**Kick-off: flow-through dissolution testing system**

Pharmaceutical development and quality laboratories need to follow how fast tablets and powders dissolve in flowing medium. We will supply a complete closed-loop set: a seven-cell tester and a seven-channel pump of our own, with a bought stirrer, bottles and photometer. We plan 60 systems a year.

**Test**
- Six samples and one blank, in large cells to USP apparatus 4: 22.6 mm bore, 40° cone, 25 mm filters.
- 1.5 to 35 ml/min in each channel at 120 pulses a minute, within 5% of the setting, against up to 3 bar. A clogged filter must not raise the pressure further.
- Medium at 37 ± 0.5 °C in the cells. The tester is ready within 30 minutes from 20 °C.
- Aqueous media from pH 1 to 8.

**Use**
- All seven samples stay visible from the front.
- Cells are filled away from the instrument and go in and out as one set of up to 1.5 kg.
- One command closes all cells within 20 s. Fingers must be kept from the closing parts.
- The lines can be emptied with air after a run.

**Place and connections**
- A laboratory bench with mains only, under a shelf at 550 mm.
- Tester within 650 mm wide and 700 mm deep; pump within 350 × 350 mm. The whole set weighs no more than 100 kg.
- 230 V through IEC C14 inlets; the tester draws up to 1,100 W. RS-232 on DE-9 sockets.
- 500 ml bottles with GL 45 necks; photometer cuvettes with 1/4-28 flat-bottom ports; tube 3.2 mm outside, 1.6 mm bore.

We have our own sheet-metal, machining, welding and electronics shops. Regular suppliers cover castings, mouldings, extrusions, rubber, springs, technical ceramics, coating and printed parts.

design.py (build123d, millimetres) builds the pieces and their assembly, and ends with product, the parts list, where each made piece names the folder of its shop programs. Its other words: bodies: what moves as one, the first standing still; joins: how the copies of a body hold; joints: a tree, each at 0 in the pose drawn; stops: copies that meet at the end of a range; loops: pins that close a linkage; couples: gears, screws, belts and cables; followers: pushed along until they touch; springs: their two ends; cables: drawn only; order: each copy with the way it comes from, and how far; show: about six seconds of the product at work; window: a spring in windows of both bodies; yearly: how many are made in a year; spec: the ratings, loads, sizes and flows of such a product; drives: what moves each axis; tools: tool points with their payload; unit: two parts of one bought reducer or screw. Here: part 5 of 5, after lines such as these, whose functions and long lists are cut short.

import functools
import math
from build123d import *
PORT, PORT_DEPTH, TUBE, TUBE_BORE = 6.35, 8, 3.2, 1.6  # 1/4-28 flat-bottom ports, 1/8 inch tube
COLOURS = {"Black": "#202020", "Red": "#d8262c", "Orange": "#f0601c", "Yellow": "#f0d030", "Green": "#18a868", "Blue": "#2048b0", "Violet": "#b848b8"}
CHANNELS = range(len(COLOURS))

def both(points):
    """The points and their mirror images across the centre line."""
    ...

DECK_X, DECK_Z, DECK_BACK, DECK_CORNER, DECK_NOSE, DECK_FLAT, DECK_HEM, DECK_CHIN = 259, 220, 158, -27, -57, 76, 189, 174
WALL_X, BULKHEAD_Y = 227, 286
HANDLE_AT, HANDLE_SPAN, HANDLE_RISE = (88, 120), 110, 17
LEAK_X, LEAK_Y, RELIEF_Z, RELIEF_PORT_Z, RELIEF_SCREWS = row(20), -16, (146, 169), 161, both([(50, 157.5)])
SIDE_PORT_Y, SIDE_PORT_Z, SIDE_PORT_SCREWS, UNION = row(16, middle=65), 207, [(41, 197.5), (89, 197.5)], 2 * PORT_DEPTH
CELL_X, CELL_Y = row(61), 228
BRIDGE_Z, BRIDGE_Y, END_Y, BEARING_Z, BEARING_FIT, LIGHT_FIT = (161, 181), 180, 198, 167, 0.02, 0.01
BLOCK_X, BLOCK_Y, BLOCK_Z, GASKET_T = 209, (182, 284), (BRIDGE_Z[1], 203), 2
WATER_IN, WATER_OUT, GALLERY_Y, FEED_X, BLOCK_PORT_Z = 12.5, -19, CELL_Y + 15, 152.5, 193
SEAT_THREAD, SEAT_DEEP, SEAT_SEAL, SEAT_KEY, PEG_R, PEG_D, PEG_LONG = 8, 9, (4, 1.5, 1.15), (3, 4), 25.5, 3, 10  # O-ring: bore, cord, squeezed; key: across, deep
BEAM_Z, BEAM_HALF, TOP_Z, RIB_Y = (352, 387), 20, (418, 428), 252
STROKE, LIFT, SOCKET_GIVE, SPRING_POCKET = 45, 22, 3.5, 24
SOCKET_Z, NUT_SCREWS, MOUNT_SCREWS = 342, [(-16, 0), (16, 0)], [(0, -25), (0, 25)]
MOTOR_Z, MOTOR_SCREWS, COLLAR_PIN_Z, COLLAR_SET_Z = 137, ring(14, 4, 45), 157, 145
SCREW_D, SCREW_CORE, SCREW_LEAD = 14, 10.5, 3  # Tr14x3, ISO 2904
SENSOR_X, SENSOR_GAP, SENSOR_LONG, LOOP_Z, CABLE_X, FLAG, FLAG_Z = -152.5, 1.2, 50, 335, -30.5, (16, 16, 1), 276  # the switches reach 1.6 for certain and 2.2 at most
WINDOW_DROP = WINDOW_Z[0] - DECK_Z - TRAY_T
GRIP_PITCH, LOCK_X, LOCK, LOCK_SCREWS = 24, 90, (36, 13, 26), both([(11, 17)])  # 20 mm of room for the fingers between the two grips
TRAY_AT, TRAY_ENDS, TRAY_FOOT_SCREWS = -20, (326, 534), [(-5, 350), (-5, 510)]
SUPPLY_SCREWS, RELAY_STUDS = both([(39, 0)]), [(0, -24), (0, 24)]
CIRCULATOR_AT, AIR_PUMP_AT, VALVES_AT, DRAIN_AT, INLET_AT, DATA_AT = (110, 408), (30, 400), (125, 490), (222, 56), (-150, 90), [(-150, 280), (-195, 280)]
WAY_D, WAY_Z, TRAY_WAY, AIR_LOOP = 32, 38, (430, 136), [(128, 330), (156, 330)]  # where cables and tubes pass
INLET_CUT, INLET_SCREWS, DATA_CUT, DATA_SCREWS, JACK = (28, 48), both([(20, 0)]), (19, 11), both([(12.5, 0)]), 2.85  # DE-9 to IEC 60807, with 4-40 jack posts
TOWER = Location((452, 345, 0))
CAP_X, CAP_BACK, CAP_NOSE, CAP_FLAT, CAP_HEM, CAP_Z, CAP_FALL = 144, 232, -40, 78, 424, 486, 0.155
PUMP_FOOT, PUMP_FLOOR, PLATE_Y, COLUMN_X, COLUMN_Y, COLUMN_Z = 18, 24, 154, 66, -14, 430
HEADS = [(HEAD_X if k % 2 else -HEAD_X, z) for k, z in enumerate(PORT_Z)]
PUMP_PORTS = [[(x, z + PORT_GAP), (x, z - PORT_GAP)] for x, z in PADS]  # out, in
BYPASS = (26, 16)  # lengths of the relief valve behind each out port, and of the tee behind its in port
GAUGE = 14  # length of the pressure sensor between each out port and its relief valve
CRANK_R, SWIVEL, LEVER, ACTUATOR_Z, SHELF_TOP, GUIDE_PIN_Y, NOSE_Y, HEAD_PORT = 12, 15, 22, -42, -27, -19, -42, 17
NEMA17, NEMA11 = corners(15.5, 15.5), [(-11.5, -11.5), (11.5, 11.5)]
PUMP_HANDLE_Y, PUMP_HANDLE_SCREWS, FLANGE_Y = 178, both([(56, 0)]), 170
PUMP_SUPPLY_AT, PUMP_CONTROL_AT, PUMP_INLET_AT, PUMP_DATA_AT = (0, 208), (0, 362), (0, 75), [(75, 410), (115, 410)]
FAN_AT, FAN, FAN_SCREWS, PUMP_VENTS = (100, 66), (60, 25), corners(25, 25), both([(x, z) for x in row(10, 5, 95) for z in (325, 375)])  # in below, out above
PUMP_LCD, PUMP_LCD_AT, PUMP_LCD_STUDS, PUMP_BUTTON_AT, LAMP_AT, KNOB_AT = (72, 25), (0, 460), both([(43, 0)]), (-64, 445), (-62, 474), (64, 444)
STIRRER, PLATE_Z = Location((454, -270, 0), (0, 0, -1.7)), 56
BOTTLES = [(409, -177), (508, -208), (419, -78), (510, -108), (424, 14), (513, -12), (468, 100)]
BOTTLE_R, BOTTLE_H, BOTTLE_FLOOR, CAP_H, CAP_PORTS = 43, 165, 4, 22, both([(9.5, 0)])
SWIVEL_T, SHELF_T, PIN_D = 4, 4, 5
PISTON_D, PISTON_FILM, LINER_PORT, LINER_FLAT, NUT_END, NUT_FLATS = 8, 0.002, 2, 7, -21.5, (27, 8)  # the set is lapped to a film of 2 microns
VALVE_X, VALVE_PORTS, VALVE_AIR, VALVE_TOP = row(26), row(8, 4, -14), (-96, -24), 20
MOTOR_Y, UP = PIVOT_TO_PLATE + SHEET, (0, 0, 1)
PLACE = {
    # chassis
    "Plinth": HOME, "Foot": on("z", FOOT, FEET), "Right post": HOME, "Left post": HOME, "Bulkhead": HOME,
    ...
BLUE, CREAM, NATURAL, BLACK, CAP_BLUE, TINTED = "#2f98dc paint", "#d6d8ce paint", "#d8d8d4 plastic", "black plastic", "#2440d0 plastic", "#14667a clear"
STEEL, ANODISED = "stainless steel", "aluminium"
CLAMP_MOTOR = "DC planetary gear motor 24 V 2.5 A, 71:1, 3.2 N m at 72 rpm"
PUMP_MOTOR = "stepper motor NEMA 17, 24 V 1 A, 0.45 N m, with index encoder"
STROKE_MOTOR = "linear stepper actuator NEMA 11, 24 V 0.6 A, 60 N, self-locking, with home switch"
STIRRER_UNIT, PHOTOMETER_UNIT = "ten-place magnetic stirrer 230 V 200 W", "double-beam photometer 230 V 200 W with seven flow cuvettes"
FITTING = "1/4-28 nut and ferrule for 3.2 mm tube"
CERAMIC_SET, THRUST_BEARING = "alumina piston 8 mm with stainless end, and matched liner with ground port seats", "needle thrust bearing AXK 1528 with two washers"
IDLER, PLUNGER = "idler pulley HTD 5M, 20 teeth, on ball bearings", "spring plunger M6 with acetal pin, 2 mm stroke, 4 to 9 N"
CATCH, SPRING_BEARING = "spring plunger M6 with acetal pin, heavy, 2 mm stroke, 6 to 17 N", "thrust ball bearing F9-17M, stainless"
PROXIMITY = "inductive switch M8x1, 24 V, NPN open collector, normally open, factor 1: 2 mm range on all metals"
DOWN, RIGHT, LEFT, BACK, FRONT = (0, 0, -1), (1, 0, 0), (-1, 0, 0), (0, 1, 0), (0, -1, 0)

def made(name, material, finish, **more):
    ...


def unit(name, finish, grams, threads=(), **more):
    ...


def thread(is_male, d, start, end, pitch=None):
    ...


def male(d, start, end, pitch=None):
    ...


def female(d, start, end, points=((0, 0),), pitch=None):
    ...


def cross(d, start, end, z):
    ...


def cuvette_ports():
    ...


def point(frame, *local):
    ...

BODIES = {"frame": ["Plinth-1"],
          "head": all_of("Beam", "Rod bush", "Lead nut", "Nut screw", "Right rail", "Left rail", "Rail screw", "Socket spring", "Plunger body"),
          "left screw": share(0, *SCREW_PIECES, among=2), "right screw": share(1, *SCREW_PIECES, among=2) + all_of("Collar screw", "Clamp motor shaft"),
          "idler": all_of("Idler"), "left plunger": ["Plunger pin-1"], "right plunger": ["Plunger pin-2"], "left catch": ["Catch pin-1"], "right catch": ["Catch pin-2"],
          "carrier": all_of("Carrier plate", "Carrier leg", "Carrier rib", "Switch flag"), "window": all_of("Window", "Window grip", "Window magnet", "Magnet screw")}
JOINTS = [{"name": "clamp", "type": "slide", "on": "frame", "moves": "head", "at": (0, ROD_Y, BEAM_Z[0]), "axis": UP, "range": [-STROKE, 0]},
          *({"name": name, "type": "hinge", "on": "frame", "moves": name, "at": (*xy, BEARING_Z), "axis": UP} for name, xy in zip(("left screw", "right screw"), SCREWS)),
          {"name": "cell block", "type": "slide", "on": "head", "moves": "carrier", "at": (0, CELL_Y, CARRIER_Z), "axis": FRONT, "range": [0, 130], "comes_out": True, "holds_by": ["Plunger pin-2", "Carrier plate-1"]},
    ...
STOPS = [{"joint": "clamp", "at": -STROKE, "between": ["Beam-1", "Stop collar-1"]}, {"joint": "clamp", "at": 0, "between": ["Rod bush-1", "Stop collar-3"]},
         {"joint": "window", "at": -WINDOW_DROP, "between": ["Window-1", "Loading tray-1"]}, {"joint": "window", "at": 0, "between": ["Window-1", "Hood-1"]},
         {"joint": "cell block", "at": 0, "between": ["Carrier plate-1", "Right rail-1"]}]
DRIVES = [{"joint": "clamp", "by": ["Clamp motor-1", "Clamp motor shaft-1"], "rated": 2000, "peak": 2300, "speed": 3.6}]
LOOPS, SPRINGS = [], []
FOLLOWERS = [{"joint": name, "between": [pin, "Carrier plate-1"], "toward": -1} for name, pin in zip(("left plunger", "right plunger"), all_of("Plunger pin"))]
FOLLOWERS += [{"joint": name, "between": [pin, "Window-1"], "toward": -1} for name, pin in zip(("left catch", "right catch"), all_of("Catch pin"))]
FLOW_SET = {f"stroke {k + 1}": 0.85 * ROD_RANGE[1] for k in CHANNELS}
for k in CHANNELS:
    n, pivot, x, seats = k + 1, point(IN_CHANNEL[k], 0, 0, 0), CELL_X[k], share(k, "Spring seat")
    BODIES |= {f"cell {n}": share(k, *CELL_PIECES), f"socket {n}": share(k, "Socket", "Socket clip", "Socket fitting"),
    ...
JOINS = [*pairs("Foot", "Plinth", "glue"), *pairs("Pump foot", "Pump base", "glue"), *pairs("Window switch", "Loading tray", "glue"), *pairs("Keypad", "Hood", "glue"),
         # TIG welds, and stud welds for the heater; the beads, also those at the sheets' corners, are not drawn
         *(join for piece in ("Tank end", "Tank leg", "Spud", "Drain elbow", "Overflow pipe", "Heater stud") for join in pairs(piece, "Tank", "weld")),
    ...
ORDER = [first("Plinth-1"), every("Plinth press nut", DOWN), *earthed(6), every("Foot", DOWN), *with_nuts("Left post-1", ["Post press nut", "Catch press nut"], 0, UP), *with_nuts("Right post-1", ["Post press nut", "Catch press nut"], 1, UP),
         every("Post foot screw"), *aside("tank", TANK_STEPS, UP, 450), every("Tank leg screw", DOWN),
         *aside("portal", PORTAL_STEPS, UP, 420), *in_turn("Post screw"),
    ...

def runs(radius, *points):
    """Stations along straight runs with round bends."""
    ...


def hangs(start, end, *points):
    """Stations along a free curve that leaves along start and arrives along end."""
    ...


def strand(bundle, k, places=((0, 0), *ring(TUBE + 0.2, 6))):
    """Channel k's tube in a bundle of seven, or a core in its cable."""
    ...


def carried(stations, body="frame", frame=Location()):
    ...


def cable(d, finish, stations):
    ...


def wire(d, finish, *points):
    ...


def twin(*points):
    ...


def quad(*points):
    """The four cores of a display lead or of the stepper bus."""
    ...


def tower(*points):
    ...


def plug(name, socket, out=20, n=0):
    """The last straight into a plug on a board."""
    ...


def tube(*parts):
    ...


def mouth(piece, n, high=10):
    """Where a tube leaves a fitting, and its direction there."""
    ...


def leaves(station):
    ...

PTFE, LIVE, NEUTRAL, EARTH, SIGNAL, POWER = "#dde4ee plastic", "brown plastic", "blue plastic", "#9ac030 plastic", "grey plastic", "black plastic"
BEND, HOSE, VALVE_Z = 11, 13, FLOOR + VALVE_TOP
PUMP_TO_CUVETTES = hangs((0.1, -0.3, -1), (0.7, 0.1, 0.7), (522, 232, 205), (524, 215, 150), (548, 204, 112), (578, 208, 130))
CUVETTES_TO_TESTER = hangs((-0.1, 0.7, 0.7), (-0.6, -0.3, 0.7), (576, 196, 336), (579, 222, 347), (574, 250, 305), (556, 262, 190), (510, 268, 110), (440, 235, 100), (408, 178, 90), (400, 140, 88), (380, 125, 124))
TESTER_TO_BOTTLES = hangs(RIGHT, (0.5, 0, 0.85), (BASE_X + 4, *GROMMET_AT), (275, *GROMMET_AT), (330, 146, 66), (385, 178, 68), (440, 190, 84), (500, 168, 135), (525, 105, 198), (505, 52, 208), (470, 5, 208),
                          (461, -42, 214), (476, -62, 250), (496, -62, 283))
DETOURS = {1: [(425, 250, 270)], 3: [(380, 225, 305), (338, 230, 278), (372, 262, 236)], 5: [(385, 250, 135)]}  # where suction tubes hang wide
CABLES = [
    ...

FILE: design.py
    wire(3, POWER, *tower((FAN_AT[0] - FAN[0] / 2, 214, 82), (61, 214, 82), (61, 214, 290), (61, 192, 315)), *plug("Control", "input 3", 22, 1)),
    *(wire(4, SIGNAL, *plug("Control", f"RS-232 {n + 1}", 17, 1)[::-1], *tower((x, 198, z), (x, 220, z))) for n, (x, z) in enumerate(PUMP_DATA_AT)),
    *(core for name, lead in (("24 V to the bus", twin), ("stepper bus", quad)) for core in lead(*plug("Control", name, 19, 1)[::-1], *plug("Stepper", "bus in", 19))),
    *(wire(4, POWER, *plug("Stepper", "bus out", 22, k)[::-1], *plug("Stepper", "bus in", 22, k + 1)) for k in CHANNELS[:-1]),
    *(core for (x, z), deep, name in ((PUMP_LCD_AT, 12, "display"), (PUMP_BUTTON_AT, 22, "button"), (LAMP_AT, 12, "lamp"), (KNOB_AT, 14, "input 1"), (KNOB_AT, 14, "input 2"))
      for core in (quad if name == "display" else twin)(*plug("Control", name, 16, 1)[::-1], *tower((x / 14, 196, 432), (x / 14, 120, 432), (x / 3, 100, 445), (x, 10, z), (x, CAP_NOSE + deep, z)))),
    *(cable(HOSE, "white plastic", sleeve) for sleeve in (PUMP_TO_CUVETTES, CUVETTES_TO_TESTER, TESTER_TO_BOTTLES))]
for k, colour in enumerate(COLOURS):
    (x, z), side, cell, (bx, by), fan_out = HEADS[k], math.copysign(1, HEADS[k][0]), CELL_X[k], BOTTLES[k], 3.6 * (k - 3)
    inlet, pump_out, pump_in, cuvette_out, cuvette_in = (mouth(f"{colour} fitting", n) for n in range(5))
    valve = [(VALVES_AT[0] + VALVE_X[k], VALVES_AT[1] + y) for y in VALVE_PORTS]
    suction, back = ([(Vector(bx + u, by, level), Vector(UP)) for level in (low, PLATE_Z + BOTTLE_H + 40)] for (u, _), low in zip(CAP_PORTS, (PLATE_Z + 18, PLATE_Z + BOTTLE_H + 4)))
    way_out = strand(TESTER_TO_BOTTLES, k)[0][0]
    wet_side = [(u, 310, 240 + 6 * k) for u in (cell, 18 - 6 * k)] if cell < TRAY_AT else []  # along the front of the splash wall, round the mains bay
    CABLES += [
        wire(3, POWER, *tower((x - side * 21, 188, z), (side * 50, 188, z)), *plug("Stepper", "pump motor", 17, k)),
        wire(3, POWER, *tower((x + LEVER - side * 14, 182, z + ACTUATOR_Z), (side * 48, 182, z + ACTUATOR_Z)), *plug("Stepper", "stroke motor", 11, k)),
        # up the column and through the motor plate's one opening
        wire(2, SIGNAL, *(point(PLACE["Pressure sensor"][k], u, 0, GAUGE / 2) for u in (-8, -51)), *tower((side * 45, COLUMN_Y + UNION + GAUGE / 2, 428), (fan_out / 3, 120, 428), (fan_out / 3, 182, 428)),
             *plug("Stepper", "pressure sensor", 12, k)),
        # bottle to pump
        tube(carried(suction[:1] + hangs(UP, -pump_in[1], suction[1][0], (bx - 8, by + 45, 315), *DETOURS.get(k, [((bx + pump_in[0].X) / 2, 225, (pump_in[0].Z + 300) / 2)]), pump_in[0] + pump_in[1] * 14) + [leaves(pump_in)])),
        tube(carried(hangs(pump_out[1], DOWN, pump_out[0], (490, 268, (pump_out[0].Z + 250) / 2), PUMP_TO_CUVETTES[0][0])[:-1] + strand(PUMP_TO_CUVETTES, k) + [leaves(cuvette_in)])),
        tube(carried([cuvette_out, (cuvette_out[0] + cuvette_out[1] * 22 + Vector(0, 0, 26), (Vector(UP) + cuvette_out[1] * 0.3).normalized()), *strand(CUVETTES_TO_TESTER, k), leaves(inlet)])),
        # inlet block to relief valve, valve block and coil
        tube(carried(runs(BEND, (DECK_X - 10, SIDE_PORT_Y[k], SIDE_PORT_Z), (232, SIDE_PORT_Y[k], SIDE_PORT_Z), (232, SIDE_PORT_Y[k], 184), (LEAK_X[k], 19, 186), (LEAK_X[k], 19, RELIEF_PORT_Z + 10)))),
        tube(carried(runs(BEND, (LEAK_X[k], 19, RELIEF_PORT_Z - 10), (LEAK_X[k], 19, WAY_Z), (30 + fan_out, 250, WAY_Z), (30 + fan_out, 336, WAY_Z), (30 + fan_out, 336, 150), (*valve[0], 150), (*valve[0], VALVE_Z)))),
        tube(carried(runs(BEND, (*valve[1], VALVE_Z), (*valve[1], 215 + fan_out), (max(cell, 8), 320, 215 + fan_out), *([(cell, 316, 215 + fan_out)] if cell < -8 else []), (cell, 316, BLOCK_PORT_Z), (cell, BLOCK_Y[1] + 10, BLOCK_PORT_Z)))),
        # cell to valve block, and back to the bottle
        tube(carried(hangs(UP, DOWN, (cell, CELL_Y, BEAM_Z[1] + 17), (cell, CELL_Y + 13, BEAM_Z[1] + 30), (cell, CELL_Y + 26, BEAM_Z[1] + 17)), f"socket {k + 1}"),
             carried(runs(BEND, (cell, BULKHEAD_Y - 8, LOOP_Z), (cell, 310, LOOP_Z), *wet_side, (*valve[2], wet_side[-1][2] if wet_side else LOOP_Z + 12), (*valve[2], VALVE_Z)))),
        tube(carried(runs(BEND, (*valve[3], VALVE_Z), (*valve[3], 120), (208 + fan_out, 335, 120), (208 + fan_out, 335, WAY_Z), (208 + fan_out, 165, WAY_Z), (229, way_out.Y, WAY_Z), (229, way_out.Y, way_out.Z), way_out)[:-1]
                     + strand(TESTER_TO_BOTTLES, k) + hangs(UP, DOWN, TESTER_TO_BOTTLES[-1][0], ((bx + 520) / 2, (by - 62) / 2, 318 + abs(by + 62) / 6), back[1][0])[1:] + [leaves(back[0])]))]
    for n, (port_x, port_z) in enumerate(PUMP_PORTS[k]):  # out and in, between the head and the port strip
        start, way = mouth("Head fitting", 2 * k + n, 24)
        level, gauge = start.Z + way.Z * 11, (GAUGE, 0)[n]
        CABLES.append(tube(carried([(start, way)], f"swivel {k + 1}"), carried(hangs((-side * 0.4, -1, 0), FRONT, (start.X - TOWER.position.X + way.X * 6, 62, level), (side * 63, 54, level),
                                                                                      (side * 26, 56 + gauge, (level + port_z) / 2), (port_x + side * 3, COLUMN_Y + UNION + gauge + BYPASS[n] + 14, port_z), (port_x, COLUMN_Y + UNION + gauge + BYPASS[n], port_z)), frame=TOWER)))
    # Above 3.5 bar, as with a kinked tube or a blocked cuvette, the head's outlet opens to its own suction; the tester's valve opens first, at 3 bar, when a filter clogs.
    CABLES.append(tube(carried(runs(BEND, *(point(PLACE[name][k], u, 0, long - 8) for name, long, reach in zip(("Pump relief valve", "Return tee"), BYPASS, ((7, 24), (24, 7))) for u in reach)))))

product = {
    "name": "Flow-through dissolution system",
    "yearly": 60,
    "pieces": {
        **made("Plinth", "steel DC01", BLUE),
        **made("Right post", "steel DC01", BLUE),
        **made("Left post", "steel DC01", BLUE),
        **made("Bulkhead", "steel DC01", BLUE),
        **made("Base housing", "steel DC01", CREAM),
        **made("Deck", "aluminium 5052-H32", BLUE),
        **made("Loading tray", "acrylic", "#f2f2f6 plastic"),
        **made("Tray locator", "acrylic", "clear"),
        **made("Hood", "steel DC01", BLUE),
        **made("Top cover", "aluminium 5052-H32", BLUE),
        **made("Right cheek", "aluminium 5052-H32", CREAM),
        **made("Left cheek", "aluminium 5052-H32", CREAM),
        **made("Cheek cap", "aluminium 5052-H32", CREAM),
        **made("Rear housing", "aluminium 5052-H32", CREAM),
        **made("Rear lid", "aluminium 5052-H32", CREAM),
        **made("Electronics tray", "aluminium 5052-H32", "aluminium"),
        **made("Tube holder", "aluminium 5052-H32", BLUE),
        **made("Relief block", "PP", NATURAL),
        **made("Inlet block", "PP", NATURAL),
        **made("Level window", "acrylic", "#30322e plastic"),
        **made("Window", "acrylic", TINTED),
        **made("Window grip", "acrylic", TINTED),
        **made("Guard pane", "acrylic", TINTED),
        **made("Window guide", "PVC", "#2f86c8 plastic"),
        **made("Tank", "stainless steel 304", STEEL),
        **made("Tank end", "stainless steel 304", STEEL),
        **made("Tank leg", "stainless steel 304", STEEL),
        **made("Tank lid", "stainless steel 304", STEEL),
        **made("Bath cover", "stainless steel 304", STEEL),
        **made("Spud", "stainless steel 304", STEEL),
        **made("Overflow pipe", "stainless steel 304", STEEL),
        **made("Coil", "stainless steel 316", STEEL),
        **made("Bridge", "aluminium 6061-T6", ANODISED),
        **made("Mount block", "PVC", NATURAL),
        **made("Seat spigot", "PPSU", NATURAL, threads=male(SEAT_THREAD, -5.8, -1.5)),
        **made("Seat gasket", "silicone", "#8d9396 rubber"),
        **made("Guide rod", "stainless steel 303", STEEL),
        **made("Thrust collar", "stainless steel 303", STEEL),
        **made("Motor mount", "aluminium 6061-T6", ANODISED),
        **made("Beam", "aluminium 6061-T6", ANODISED),
        **made("Top plate", "aluminium 6061-T6", ANODISED),
        **made("Socket", "PPSU", NATURAL),
        **made("Socket spring", "stainless steel 304", STEEL),
        **made("Right rail", "PVC", BLACK),
        **made("Left rail", "PVC", BLACK),
        **made("Stripper", "stainless steel 304", STEEL),
        **made("Carrier plate", "acrylic", "clear"),
        **made("Carrier leg", "acrylic", "clear"),
        **made("Carrier rib", "acrylic", "clear"),
        **made("Switch flag", "stainless steel 304", STEEL),
        **made("Jacket", "acrylic", "clear"),
        **made("Standpipe", "acrylic", "clear"),
        **made("Cell", "PC", "clear"),
        **made("Insert", "PTFE", "#c4c8c8 plastic"),
        **made("Filter head", "PTFE", "#c4c8c8 plastic"),
        **made("Cap ring", "acrylic", "clear"),
        **made("Pump base", "aluminium 5052-H32", ANODISED),
        **made("Motor plate", "steel DC01", "#3a4a55 paint"),
        **made("Column", "steel DC01", BLUE),
        **made("Column side", "steel DC01", "#3a4a55 paint"),
        **made("Port strip", "PP", NATURAL),
        **made("Tinted cover", "acrylic", TINTED),
        **made("Pump rear cover", "aluminium 5052-H32", BLUE),
        **made("Pump cap", "aluminium 5052-H32", BLUE),
        **made("Shelf", "stainless steel 304", STEEL),
        **made("Rod guide", "acetal (POM)", BLACK),
        **made("Swivel", "aluminium 5052-H32", ANODISED),
        **made("Swivel spring", "stainless steel 304", STEEL),
        **made("Piston spring", "stainless steel 304", STEEL),
        **made("Spring seat", "acetal (POM)", BLACK),
        **made("Swivel pin", "phosphor bronze", "bronze"),
        **made("Crank cup", "aluminium 6061-T6", ANODISED),
        **made("Pump head", "PPSU", "#f0f0ea plastic", threads=male(22, -13, 0)),
        **made("Gland nut", "acetal (POM)", "#f0f0ea plastic", threads=female(22, -SWIVEL_T, -12)),
        **made("Control board", "FR4", "green"),
        **made("Power board", "FR4", "green"),
        **made("Display board", "FR4", "green"),
        **made("Stepper board", "FR4", "green"),
        "Foot": {"bought": "FOOT 30x10"},
        "Pump foot": {"bought": "FOOT 30x18"},
        "Plinth press nut": {"bought": "CLINCH M4"},
        "Post press nut": {"bought": "CLINCH M4"},
        "Catch press nut": {"bought": "CLINCH M6"},
        "Bulkhead press nut": {"bought": "CLINCH M4"},
        "Base press nut": {"bought": "CLINCH M4"},
        "Leg press nut": {"bought": "CLINCH M4", "material": "stainless steel 420", "finish": STEEL},
        "Plate press nut": {"bought": "CLINCH M4"},
        "Side press nut": {"bought": "CLINCH M3"},
        "Column press nut": {"bought": "CLINCH M3"},
        "Post foot screw": {"bought": "ISO4762 M4x6", "finish": STEEL},
        "Bulkhead foot screw": {"bought": "ISO4762 M4x6", "finish": STEEL},
        "Post screw": {"bought": "ISO4762 M4x10", "finish": STEEL},
        "Bulkhead screw": {"bought": "ISO7380 M4x10", "finish": STEEL},
        "Rim screw": {"bought": "ISO7380 M4x6", "finish": STEEL},
        "Deck stud": {"bought": "STUD M4x10"},
        "Deck nut": {"bought": "ISO4032 M4", "finish": STEEL},
        "Handle screw": {"bought": "ISO7380 M6x12", "finish": STEEL},
        "Relief block screw": {"bought": "ISO4762 M4x12", "finish": STEEL},
        "Inlet block screw": {"bought": "ISO7380 M3x8", "finish": STEEL},
        "Cheek front screw": {"bought": "ISO7380 M4x6", "finish": STEEL},
        "Cheek side screw": {"bought": "ISO7380 M4x6", "finish": STEEL},
        "Hood screw": {"bought": "ISO7380 M3x4", "finish": STEEL},
        "Guide screw": {"bought": "ISO7380 M3x8", "finish": STEEL},
        "Top screw": {"bought": "ISO7380 M4x8", "finish": "blackened steel"},
        "Hood standoff": {"bought": "STANDOFF M3x8"},
        "Display board screw": {"bought": "ISO7380 M3x6", "finish": STEEL},
        "Window magnet": unit("coded actuator magnet for a safety switch", BLACK, 18, [thread(False, 4, (x, LOCK[1] / 2, z), (x, -2, z)) for x, z in LOCK_SCREWS]),
        "Magnet screw": {"bought": "ISO7380 M4x12", "finish": STEEL},
        "Tank leg screw": {"bought": "ISO7380 M4x6", "finish": STEEL},
        "Heater nut": {"bought": "ISO4032 M4", "finish": STEEL},
        "Probe nut": {"bought": "ISO4035 M8x1", "finish": STEEL},
        "Block screw": {"bought": "ISO4762 M5x30", "finish": STEEL},
        "Seat ring": {"bought": "ORING 6.5x1.5", "material": "rubber FKM"},
        "Seat seal": {"bought": "ORING 4x1.5", "material": "rubber FKM"},
        "Gasket peg": {"bought": "ISO2338 3x10", "finish": STEEL},
        "Rod screw": {"bought": "ISO4762 M6x16", "finish": STEEL},
        "Stop collar screw": {"bought": "ISO4026 M6x6", "finish": STEEL},
        "Nut screw": {"bought": "ISO4762 M4x16", "finish": STEEL},
        "Lower bearing outer ring": {"bought": "BEARING 6200"},  # 2RS, sealed on both sides
        "Lower bearing inner ring": {"bought": "BEARING 6200"},
        "Bearing circlip": unit("circlip DIN 472 30 x 1.2, stainless", STEEL, 2, flexible=True),
        "Upper bearing outer ring": {"bought": "BEARING 608"},
        "Upper bearing inner ring": {"bought": "BEARING 608"},
        "Collar pin": {"bought": "ISO2338 4x20", "finish": STEEL},
        "Collar screw": {"bought": "ISO4026 M4x6", "finish": STEEL},
        "Pulley screw": {"bought": "ISO4026 M4x6", "finish": STEEL},
        "Idler screw": {"bought": "ISO4762 M5x40", "finish": STEEL},
        "Idler washer": {"bought": "ISO7089 M5", "finish": STEEL},
        "Idler nut": {"bought": "ISO4032 M5", "finish": STEEL},
        "Clamp motor screw": {"bought": "ISO7380 M3x8", "finish": STEEL},
        "Mount screw": {"bought": "ISO4762 M5x40", "finish": STEEL},
        "Socket clip": {"bought": "DIN6799 12"},
        "Rail screw": {"bought": "ISO4762 M4x45", "finish": STEEL},
        "Stripper screw": {"bought": "ISO7380 M4x6", "finish": STEEL},
        "Switch nut": {"bought": "ISO4035 M8x1", "finish": STEEL},
        "Rim press nut": {"bought": "CLINCH M4"},
        "Rear rim screw": {"bought": "ISO7380 M4x8", "finish": STEEL},
        "Lid press nut": {"bought": "CLINCH M4"},
        "Lid screw": {"bought": "ISO7380 M4x8", "finish": STEEL},
        "Tray foot screw": {"bought": "ISO4762 M4x6", "finish": STEEL},
        "Tray standoff": {"bought": "STANDOFF M3x8"},
        "Tray board screw": {"bought": "ISO7380 M3x6", "finish": STEEL},
        "Supply screw": {"bought": "ISO7380 M3x6", "finish": STEEL},
        "Tray stud": {"bought": "STUD M4x12"},
        "Earth stud": {"bought": "STUD M4x12"},
        "Earth nut": {"bought": "ISO4032 M4", "finish": STEEL},
        "Tray nut": {"bought": "ISO4032 M4", "finish": STEEL},
        "Circulator screw": {"bought": "ISO4762 M4x8", "finish": STEEL},
        "Air pump screw": {"bought": "ISO4762 M4x8", "finish": STEEL},
        "Valve block screw": {"bought": "ISO4762 M4x25", "finish": STEEL},
        "Drain nut": {"bought": "ISO4035 M10x1", "finish": STEEL},
        "Inlet screw": {"bought": "ISO7380 M3x6", "finish": STEEL},
        "Jack post": unit("D-sub jack post 4-40", STEEL, 0.8, male(JACK, 0, -6)),
        "Pump handle screw": {"bought": "ISO4017 M6x10", "finish": STEEL},
        "Plate foot screw": {"bought": "ISO4762 M4x8", "finish": STEEL},
        "Column side screw": {"bought": "ISO7380 M4x6", "finish": STEEL},
        "Column screw": {"bought": "ISO7380 M3x6", "finish": STEEL},
        "Cover screw": {"bought": "ISO7380 M3x8", "finish": "blackened steel"},
        "Pump side screw": {"bought": "ISO7380 M4x6", "finish": STEEL},
        "Strip stud": {"bought": "STUD M3x20"},
        "Strip nut": {"bought": "ISO4032 M3", "finish": STEEL},
        "Display stud": {"bought": "STUD M3x8"},
        "Display nut": {"bought": "ISO4032 M3", "finish": STEEL},
        "Cap nut": {"bought": "ISO4035 M8x1", "finish": STEEL},
        "Cover standoff": {"bought": "STANDOFF M3x8"},
        "Cover board screw": {"bought": "ISO7380 M3x6", "finish": STEEL},
        "Fan screw": {"bought": "ISO7380 M3x30", "finish": STEEL},
        "Fan nut": {"bought": "ISO4032 M3", "finish": STEEL},
        "Rear standoff": {"bought": "STANDOFF M3x8"},
        "Stepper board screw": {"bought": "ISO7380 M3x6", "finish": STEEL},
        "Pump motor screw": {"bought": "ISO4762 M3x10", "finish": STEEL},
        "Cup screw": {"bought": "ISO4026 M4x12", "finish": STEEL},
        "Rod guide screw": {"bought": "ISO4762 M3x20", "finish": STEEL},
        "Piston pin": unit("headless shank screw DIN 427 M3x20 with thread lock patch", STEEL, 1, male(3, 0, 8)),
        "Swivel clip": {"bought": "DIN6799 4"},
        "Piston clip": {"bought": "DIN6799 6"},
        "Tab screw": {"bought": "ISO4762 M3x8", "finish": STEEL},
        "Shelf screw": {"bought": "ISO7380 M3x10", "finish": STEEL},
        "Head pin": {"bought": "ISO2338 2x10", "finish": STEEL},
        "Stroke motor screw": {"bought": "ISO4762 M2.5x5", "finish": STEEL},
        "Stroke pin": {"bought": "ISO2338 4x24", "finish": STEEL},
        "Foot ring": {"bought": "ORING 12.5x1.5", "material": "rubber FKM"},
        "Rim ring": {"bought": "ORING 25.5x1.5", "material": "rubber FKM"},
        "Insert ring seal": {"bought": "ORING 23.5x1.5", "material": "rubber FKM"},
        "Head ring": {"bought": "ORING 28.5x2", "material": "rubber FKM"},
        "Cap seal": {"bought": "ORING 40.5x1.5", "material": "rubber FKM"},
        "Outlet ring": {"bought": "ORING 6.5x1.5", "material": "rubber FKM"},
        "End seal": {"bought": "ORING 9.5x1.5", "material": "rubber FKM"},
        "Window switch": unit("coded magnetic safety switch 24 V 0.4 A, two contacts, 8 mm assured range", BLACK, 25),
        "Side handle": unit("bow handle, polyamide, 110 centres", BLACK, 60, female(6, 0, 12, both([(HANDLE_SPAN / 2, 0)]))),
        "Pump handle": unit("arch handle, polyamide, 112 centres", BLACK, 55, female(6, 0, 7, PUMP_HANDLE_SCREWS)),
        "Push button": unit("latching run and stop button 16 mm, 24 V 2 A", STEEL, 14, male(16, 0, -14)),
        "Button nut": unit("panel nut M16x1", STEEL, 3, female(16, 0, 3)),
        "Grommet": unit("grommet 20 mm", "black rubber", 2, material="rubber EPDM"),
        "Large grommet": unit("grommet 32 mm", "black rubber", 3, material="rubber EPDM"),
        "Gallery seal": unit("O-ring 245 x 2, laid in an oval groove", "black rubber", 3, material="rubber EPDM"),
        "Screw seal": unit("V-ring seal VA 14", "black rubber", 0.5, material="rubber FKM"),
        "Small grommet": unit("grommet 10 mm", "black rubber", 0.4, material="rubber EPDM"),
        "Earth lock washer": unit("serrated lock washer DIN 6798 for M4", STEEL, 0.15),
        "Plate foot washer": unit("serrated lock washer DIN 6798 for M4", STEEL, 0.15),
        "Leak tube": unit("test tube 16 x 100", "clear", 11, material="glass"),
        "Relief valve": unit("relief valve 3 bar with tee, PEEK", "#c8b48c plastic", 6, male(PORT, 0, -5)),
        "Pump relief valve": unit("in-line relief valve 3.5 bar with side outlet and 1/4-28 swivel nut, PEEK", "#c8b48c plastic", 6, male(PORT, 0, -5)),
        "Return tee": unit("tee for 3.2 mm tube with 1/4-28 swivel nut, PEEK", "#c8b48c plastic", 4, male(PORT, 0, -5)),
        "Pressure sensor": unit("flow-through pressure sensor 6 bar, 1%, 5 V, with 1/4-28 swivel nut and port, PEEK and ceramic", "#c8b48c plastic", 6, male(PORT, 0, -5) + female(PORT, GAUGE, GAUGE - 6.5)),
        "Cover spacer": unit("hexagon spacer M4x40", STEEL, 11, male(4, 0, -8) + female(4, 40, 30)),
        "Keypad": unit("membrane keypad, 26 keys", "#dcdcdc plastic", 20),
        "Graphic display": unit("graphic LCD module 128 x 64, 5 V", "#7d8570 plastic", 45),
        "Heating plate": unit("heating plate 230 V 900 W with thermostat and thermal fuse", "aluminium", 980),
        "Heater stud": unit("weld stud M4x14, stainless", STEEL, 1.4, male(4, 1, 14), material="stainless steel 304"),
        "Bath probe": unit("Pt100 probe, four wires, M8x1", STEEL, 18, male(8, 0, -10)),
        "Level switch": unit("float switch 24 V, M8x1", NATURAL, 12, male(8, 0, -10)),
        "Medium probe": unit("Pt100 probe 1.6 mm, stainless, four wires, with M6 compression nut and PTFE ferrule", STEEL, 4, male(6, 0, -6.5)),
        "Feed barb": unit("hose barb M10x1 for 10 mm hose", NATURAL, 3, male(10, 0, -8)),
        "Sump barb": unit("hose barb M6 for 5 mm hose", NATURAL, 0.6, male(6, 0, -8)),
        "Drain elbow": unit("weld-in elbow for 10 mm hose, stainless", STEEL, 16, material="stainless steel 304"),
        "Stop collar": unit("shaft collar DIN 705, 16 mm", STEEL, 38, cross(6, 14, 8, 6)),
        "Rod bush": unit("flanged polymer bush 16 x 18 x 31", "#c8b860 plastic", 3, material="acetal (POM)"),
        "Lead screw": unit("lead screw set Tr14x3, ends machined", STEEL, 285),
        "Lead nut": unit("lead screw set Tr14x3, ends machined", "bronze", 120),
        "Pulley": unit("timing pulley HTD 5M, 20 teeth, one flange, bore 8", "aluminium", 28, cross(4, 11, 4, 4)),
        "Belt": unit("timing belt HTD 5M 1115 x 9", "black rubber", 40, material="rubber CR"),
        "Idler": unit(IDLER, "aluminium", 22),
        "Idler hub": unit(IDLER, STEEL, 14),
        "Plunger body": unit(PLUNGER, STEEL, 3, male(6, 0, 20)),
        "Plunger pin": unit(PLUNGER, "white plastic", 0.1),
        "Catch body": unit(CATCH, STEEL, 3, male(6, 0, 20)),
        "Catch pin": unit(CATCH, "white plastic", 0.1),
        "Clamp motor": unit(CLAMP_MOTOR, "#404448 paint", 430, female(3, 0, -6, MOTOR_SCREWS)),
        "Clamp motor shaft": unit(CLAMP_MOTOR, STEEL, 9),
        "Head switch": unit(PROXIMITY, STEEL, 14, male(8, 0, SENSOR_LONG)),
        "Block switch": unit(PROXIMITY, STEEL, 14, male(8, 0, SENSOR_LONG)),
        "Check bead": unit("ruby bead 5 mm", "#c01860 plastic", 0.3, material="glass"),
        "Bead bed": unit("glass beads 1 mm, one fill", "#e4e8e4 plastic", 6, material="glass"),
        "Filter": unit("glass fibre filter disc 25 mm", "white", 0.05, material="felt"),
        "Screen": unit("mesh disc 25 mm, 0.2 wire, 0.45 open", STEEL, 0.4),
        "Sieve": unit("mesh disc 21 mm, 40 mesh, 0.2 wire, 0.45 open", STEEL, 0.3, flexible=True),
        "Power supply": unit("power supply 230 V to 24 V 200 W", "aluminium", 470, female(3, 0, 6, SUPPLY_SCREWS)),
        "Heater relay": unit("solid-state relay 230 V 10 A", BLACK, 85),
        "Circulator": unit("magnet-coupled centrifugal pump 24 V 20 W, 7 l/min", BLACK, 420),
        "Air pump": unit("diaphragm air pump 24 V 5 W", BLACK, 110),
        "Fan": unit("fan 60 x 25, 24 V 2 W, 38 m3/h, with tacho", BLACK, 60),
        "Valve block": unit("block of seven 4/2 solenoid valves with air inlet and check valves, PTFE, 24 V 2.5 W each", NATURAL, 900),
        "Drain valve": unit("self-sealing fill and drain coupling M10x1", NATURAL, 8, male(10, 0, -10)),
        "Mains inlet": unit("IEC C14 inlet 230 V 6 A with switch, fuses and filter", BLACK, 90, female(3, 0, 5, INLET_SCREWS)),
        "Data socket": unit("D-sub socket DE-9, RS-232", STEEL, 8, female(JACK, 0, 4, DATA_SCREWS)),
        "Pump display": unit("OLED module 2 x 16, 5 V", "#2c2832 plastic", 30),
        "Pilot lamp": unit("pilot LED 5 V in M8x1 holder", "chrome", 5, male(8, 0, -12)),
        "Dial": unit("rotary encoder 5 V with knob, M8x1", "aluminium", 15, male(8, 0, -14)),
        "Pump motor": unit(PUMP_MOTOR, "#303234 paint", 370, female(3, 0, -5, NEMA17)),
        "Pump motor shaft": unit(PUMP_MOTOR, STEEL, 5),
        "Stroke motor": unit(STROKE_MOTOR, "#303234 paint", 110, female(2.5, 0, -5, NEMA11)),
        "Stroke rod": unit(STROKE_MOTOR, STEEL, 16),
        "Thrust cage": unit(THRUST_BEARING, "steel", 7),
        "Thrust washer": unit(THRUST_BEARING, "steel", 3),
        "Spring bearing race": unit(SPRING_BEARING, STEEL, 1.6),
        "Spring bearing cage": unit(SPRING_BEARING, STEEL, 2.6),
        "Spherical bearing ring": unit("spherical plain bearing GE3", STEEL, 1.5),
        "Spherical bearing ball": unit("spherical plain bearing GE3", STEEL, 1.5),
        "Piston": unit(CERAMIC_SET, "#f4f0e0 plastic", 13, [thread(False, 3, (0, -PISTON_D / 2, 0), (0, PISTON_D / 2, 0))]),
        "Liner": unit(CERAMIC_SET, "#f4f0e0 plastic", 22),
        "Lip seals": unit("pack of three PTFE lip seals and washer 8 x 16", "#b06040 plastic", 1.8),
        "Gland springs": unit("three disc springs DIN 2093 C18, stainless, in series: 3.15 free, 200 N at 2", STEEL, 2),
        "Coil fitting": unit("1/4-28 nut and ferrule for 3.2 mm tube, extra long", NATURAL, 2, male(PORT, 0, -5)),
        "Head fitting": unit("1/4-28 compression nut, long", "#f0f0ea plastic", 3, male(PORT, 0, -5)),
        "Stirrer": unit(STIRRER_UNIT, "aluminium", 3800),
        "Stirrer plate": unit(STIRRER_UNIT, "#b4b4b6 paint", 1000),
        "Stirrer front": unit(STIRRER_UNIT, "#3858b4 plastic", 200),
        "Stirrer display": unit(STIRRER_UNIT, BLACK, 10),
        "Bottle": unit("laboratory bottle 500 ml, GL 45", "clear", 290, male(45, BOTTLE_H, BOTTLE_H - 15, pitch=4), material="glass"),
        "Bottle cap": unit("open screw cap GL 45", CAP_BLUE, 12, female(45, 2, -17, pitch=4)),
        "Cap insert": unit("two-port insert GL 45 with vent, PTFE", "#cfcac4 plastic", 20, female(8, 10, 3, CAP_PORTS)),
        "Cap connector": unit("tube connector M8x1 for 3.2 mm tube", CAP_BLUE, 4, male(8, 0, -6)),
        "Stir bar": unit("magnetic stir bar 30 x 8, PTFE", "white plastic", 6),
        "Photometer": unit(PHOTOMETER_UNIT, "#c6c9c6 plastic", 12000, cuvette_ports()),
        "Photometer lid": unit(PHOTOMETER_UNIT, "#1c4696 plastic", 900),
        "Photometer base": unit(PHOTOMETER_UNIT, "#9a9c9c paint", 9000),
        "Photometer badge": unit(PHOTOMETER_UNIT, "aluminium", 10),
        "Cuvette plug": unit(FITTING, BLACK, 1, male(PORT, 0, -5)),
        "Inlet fitting": unit(FITTING, NATURAL, 1, male(PORT, 0, -5)),
        "Block fitting": unit(FITTING, NATURAL, 1, male(PORT, 0, -5)),
        "Socket fitting": unit(FITTING, NATURAL, 1, male(PORT, 0, -5)),
        "Black fitting": unit(FITTING, COLOURS["Black"] + " plastic", 1, male(PORT, 0, -5)),
        "Red fitting": unit(FITTING, COLOURS["Red"] + " plastic", 1, male(PORT, 0, -5)),
        "Orange fitting": unit(FITTING, COLOURS["Orange"] + " plastic", 1, male(PORT, 0, -5)),
        "Yellow fitting": unit(FITTING, COLOURS["Yellow"] + " plastic", 1, male(PORT, 0, -5)),
        "Green fitting": unit(FITTING, COLOURS["Green"] + " plastic", 1, male(PORT, 0, -5)),
        "Blue fitting": unit(FITTING, COLOURS["Blue"] + " plastic", 1, male(PORT, 0, -5)),
        "Violet fitting": unit(FITTING, COLOURS["Violet"] + " plastic", 1, male(PORT, 0, -5)),
    },
    "bodies": BODIES, "joins": JOINS, "joints": JOINTS, "stops": STOPS, "loops": LOOPS, "followers": FOLLOWERS, "springs": SPRINGS, "drives": DRIVES, "cables": CABLES, "order": ORDER,
    "couples": [{"follows": "right screw", "drive": "clamp", "ratio": -360 / SCREW_LEAD, "between": ["Lead screw-2", "Lead nut-2"], "unit": True},
                {"follows": "left screw", "drive": "right screw", "between": ["Pulley-1", "Pulley-2"], "belt": "Belt-1"},
                {"follows": "idler", "drive": "right screw", "between": ["Idler-1", "Pulley-2"], "belt": "Belt-1"}],
    "tools": [{"on": "Beam-1", "at": (0, CELL_Y, SOCKET_Z), "payload_kg": 1.5}],
    "show": [{"move": {"cell block": 110}, "seconds": 0.8}, {"move": {"cell block": 0}, "seconds": 0.8}, {"move": {"window": -WINDOW_DROP}, "seconds": 0.8},
             {"move": {"clamp": -STROKE, **FLOW_SET}, "seconds": 1.6}, {"move": {**FLOW_SET, **{f"crank {k + 1}": 1080 for k in CHANNELS}}, "seconds": 2, "steady": True}],
    "spec": {"grams": 85400, "volts": 230, "watts": 1100, "hot": {"Heating plate-1": 80},
             "flows": [{"of": "water", "bar": 0.3, "in": (FEED_X, BLOCK_Y[1] - 12, BLOCK_PORT_Z), "out": (CELL_X[3], CELL_Y + WATER_OUT, BRIDGE_Z[0] + 3), "open": {"clamp": -STROKE}, "bore": 2}]},
}
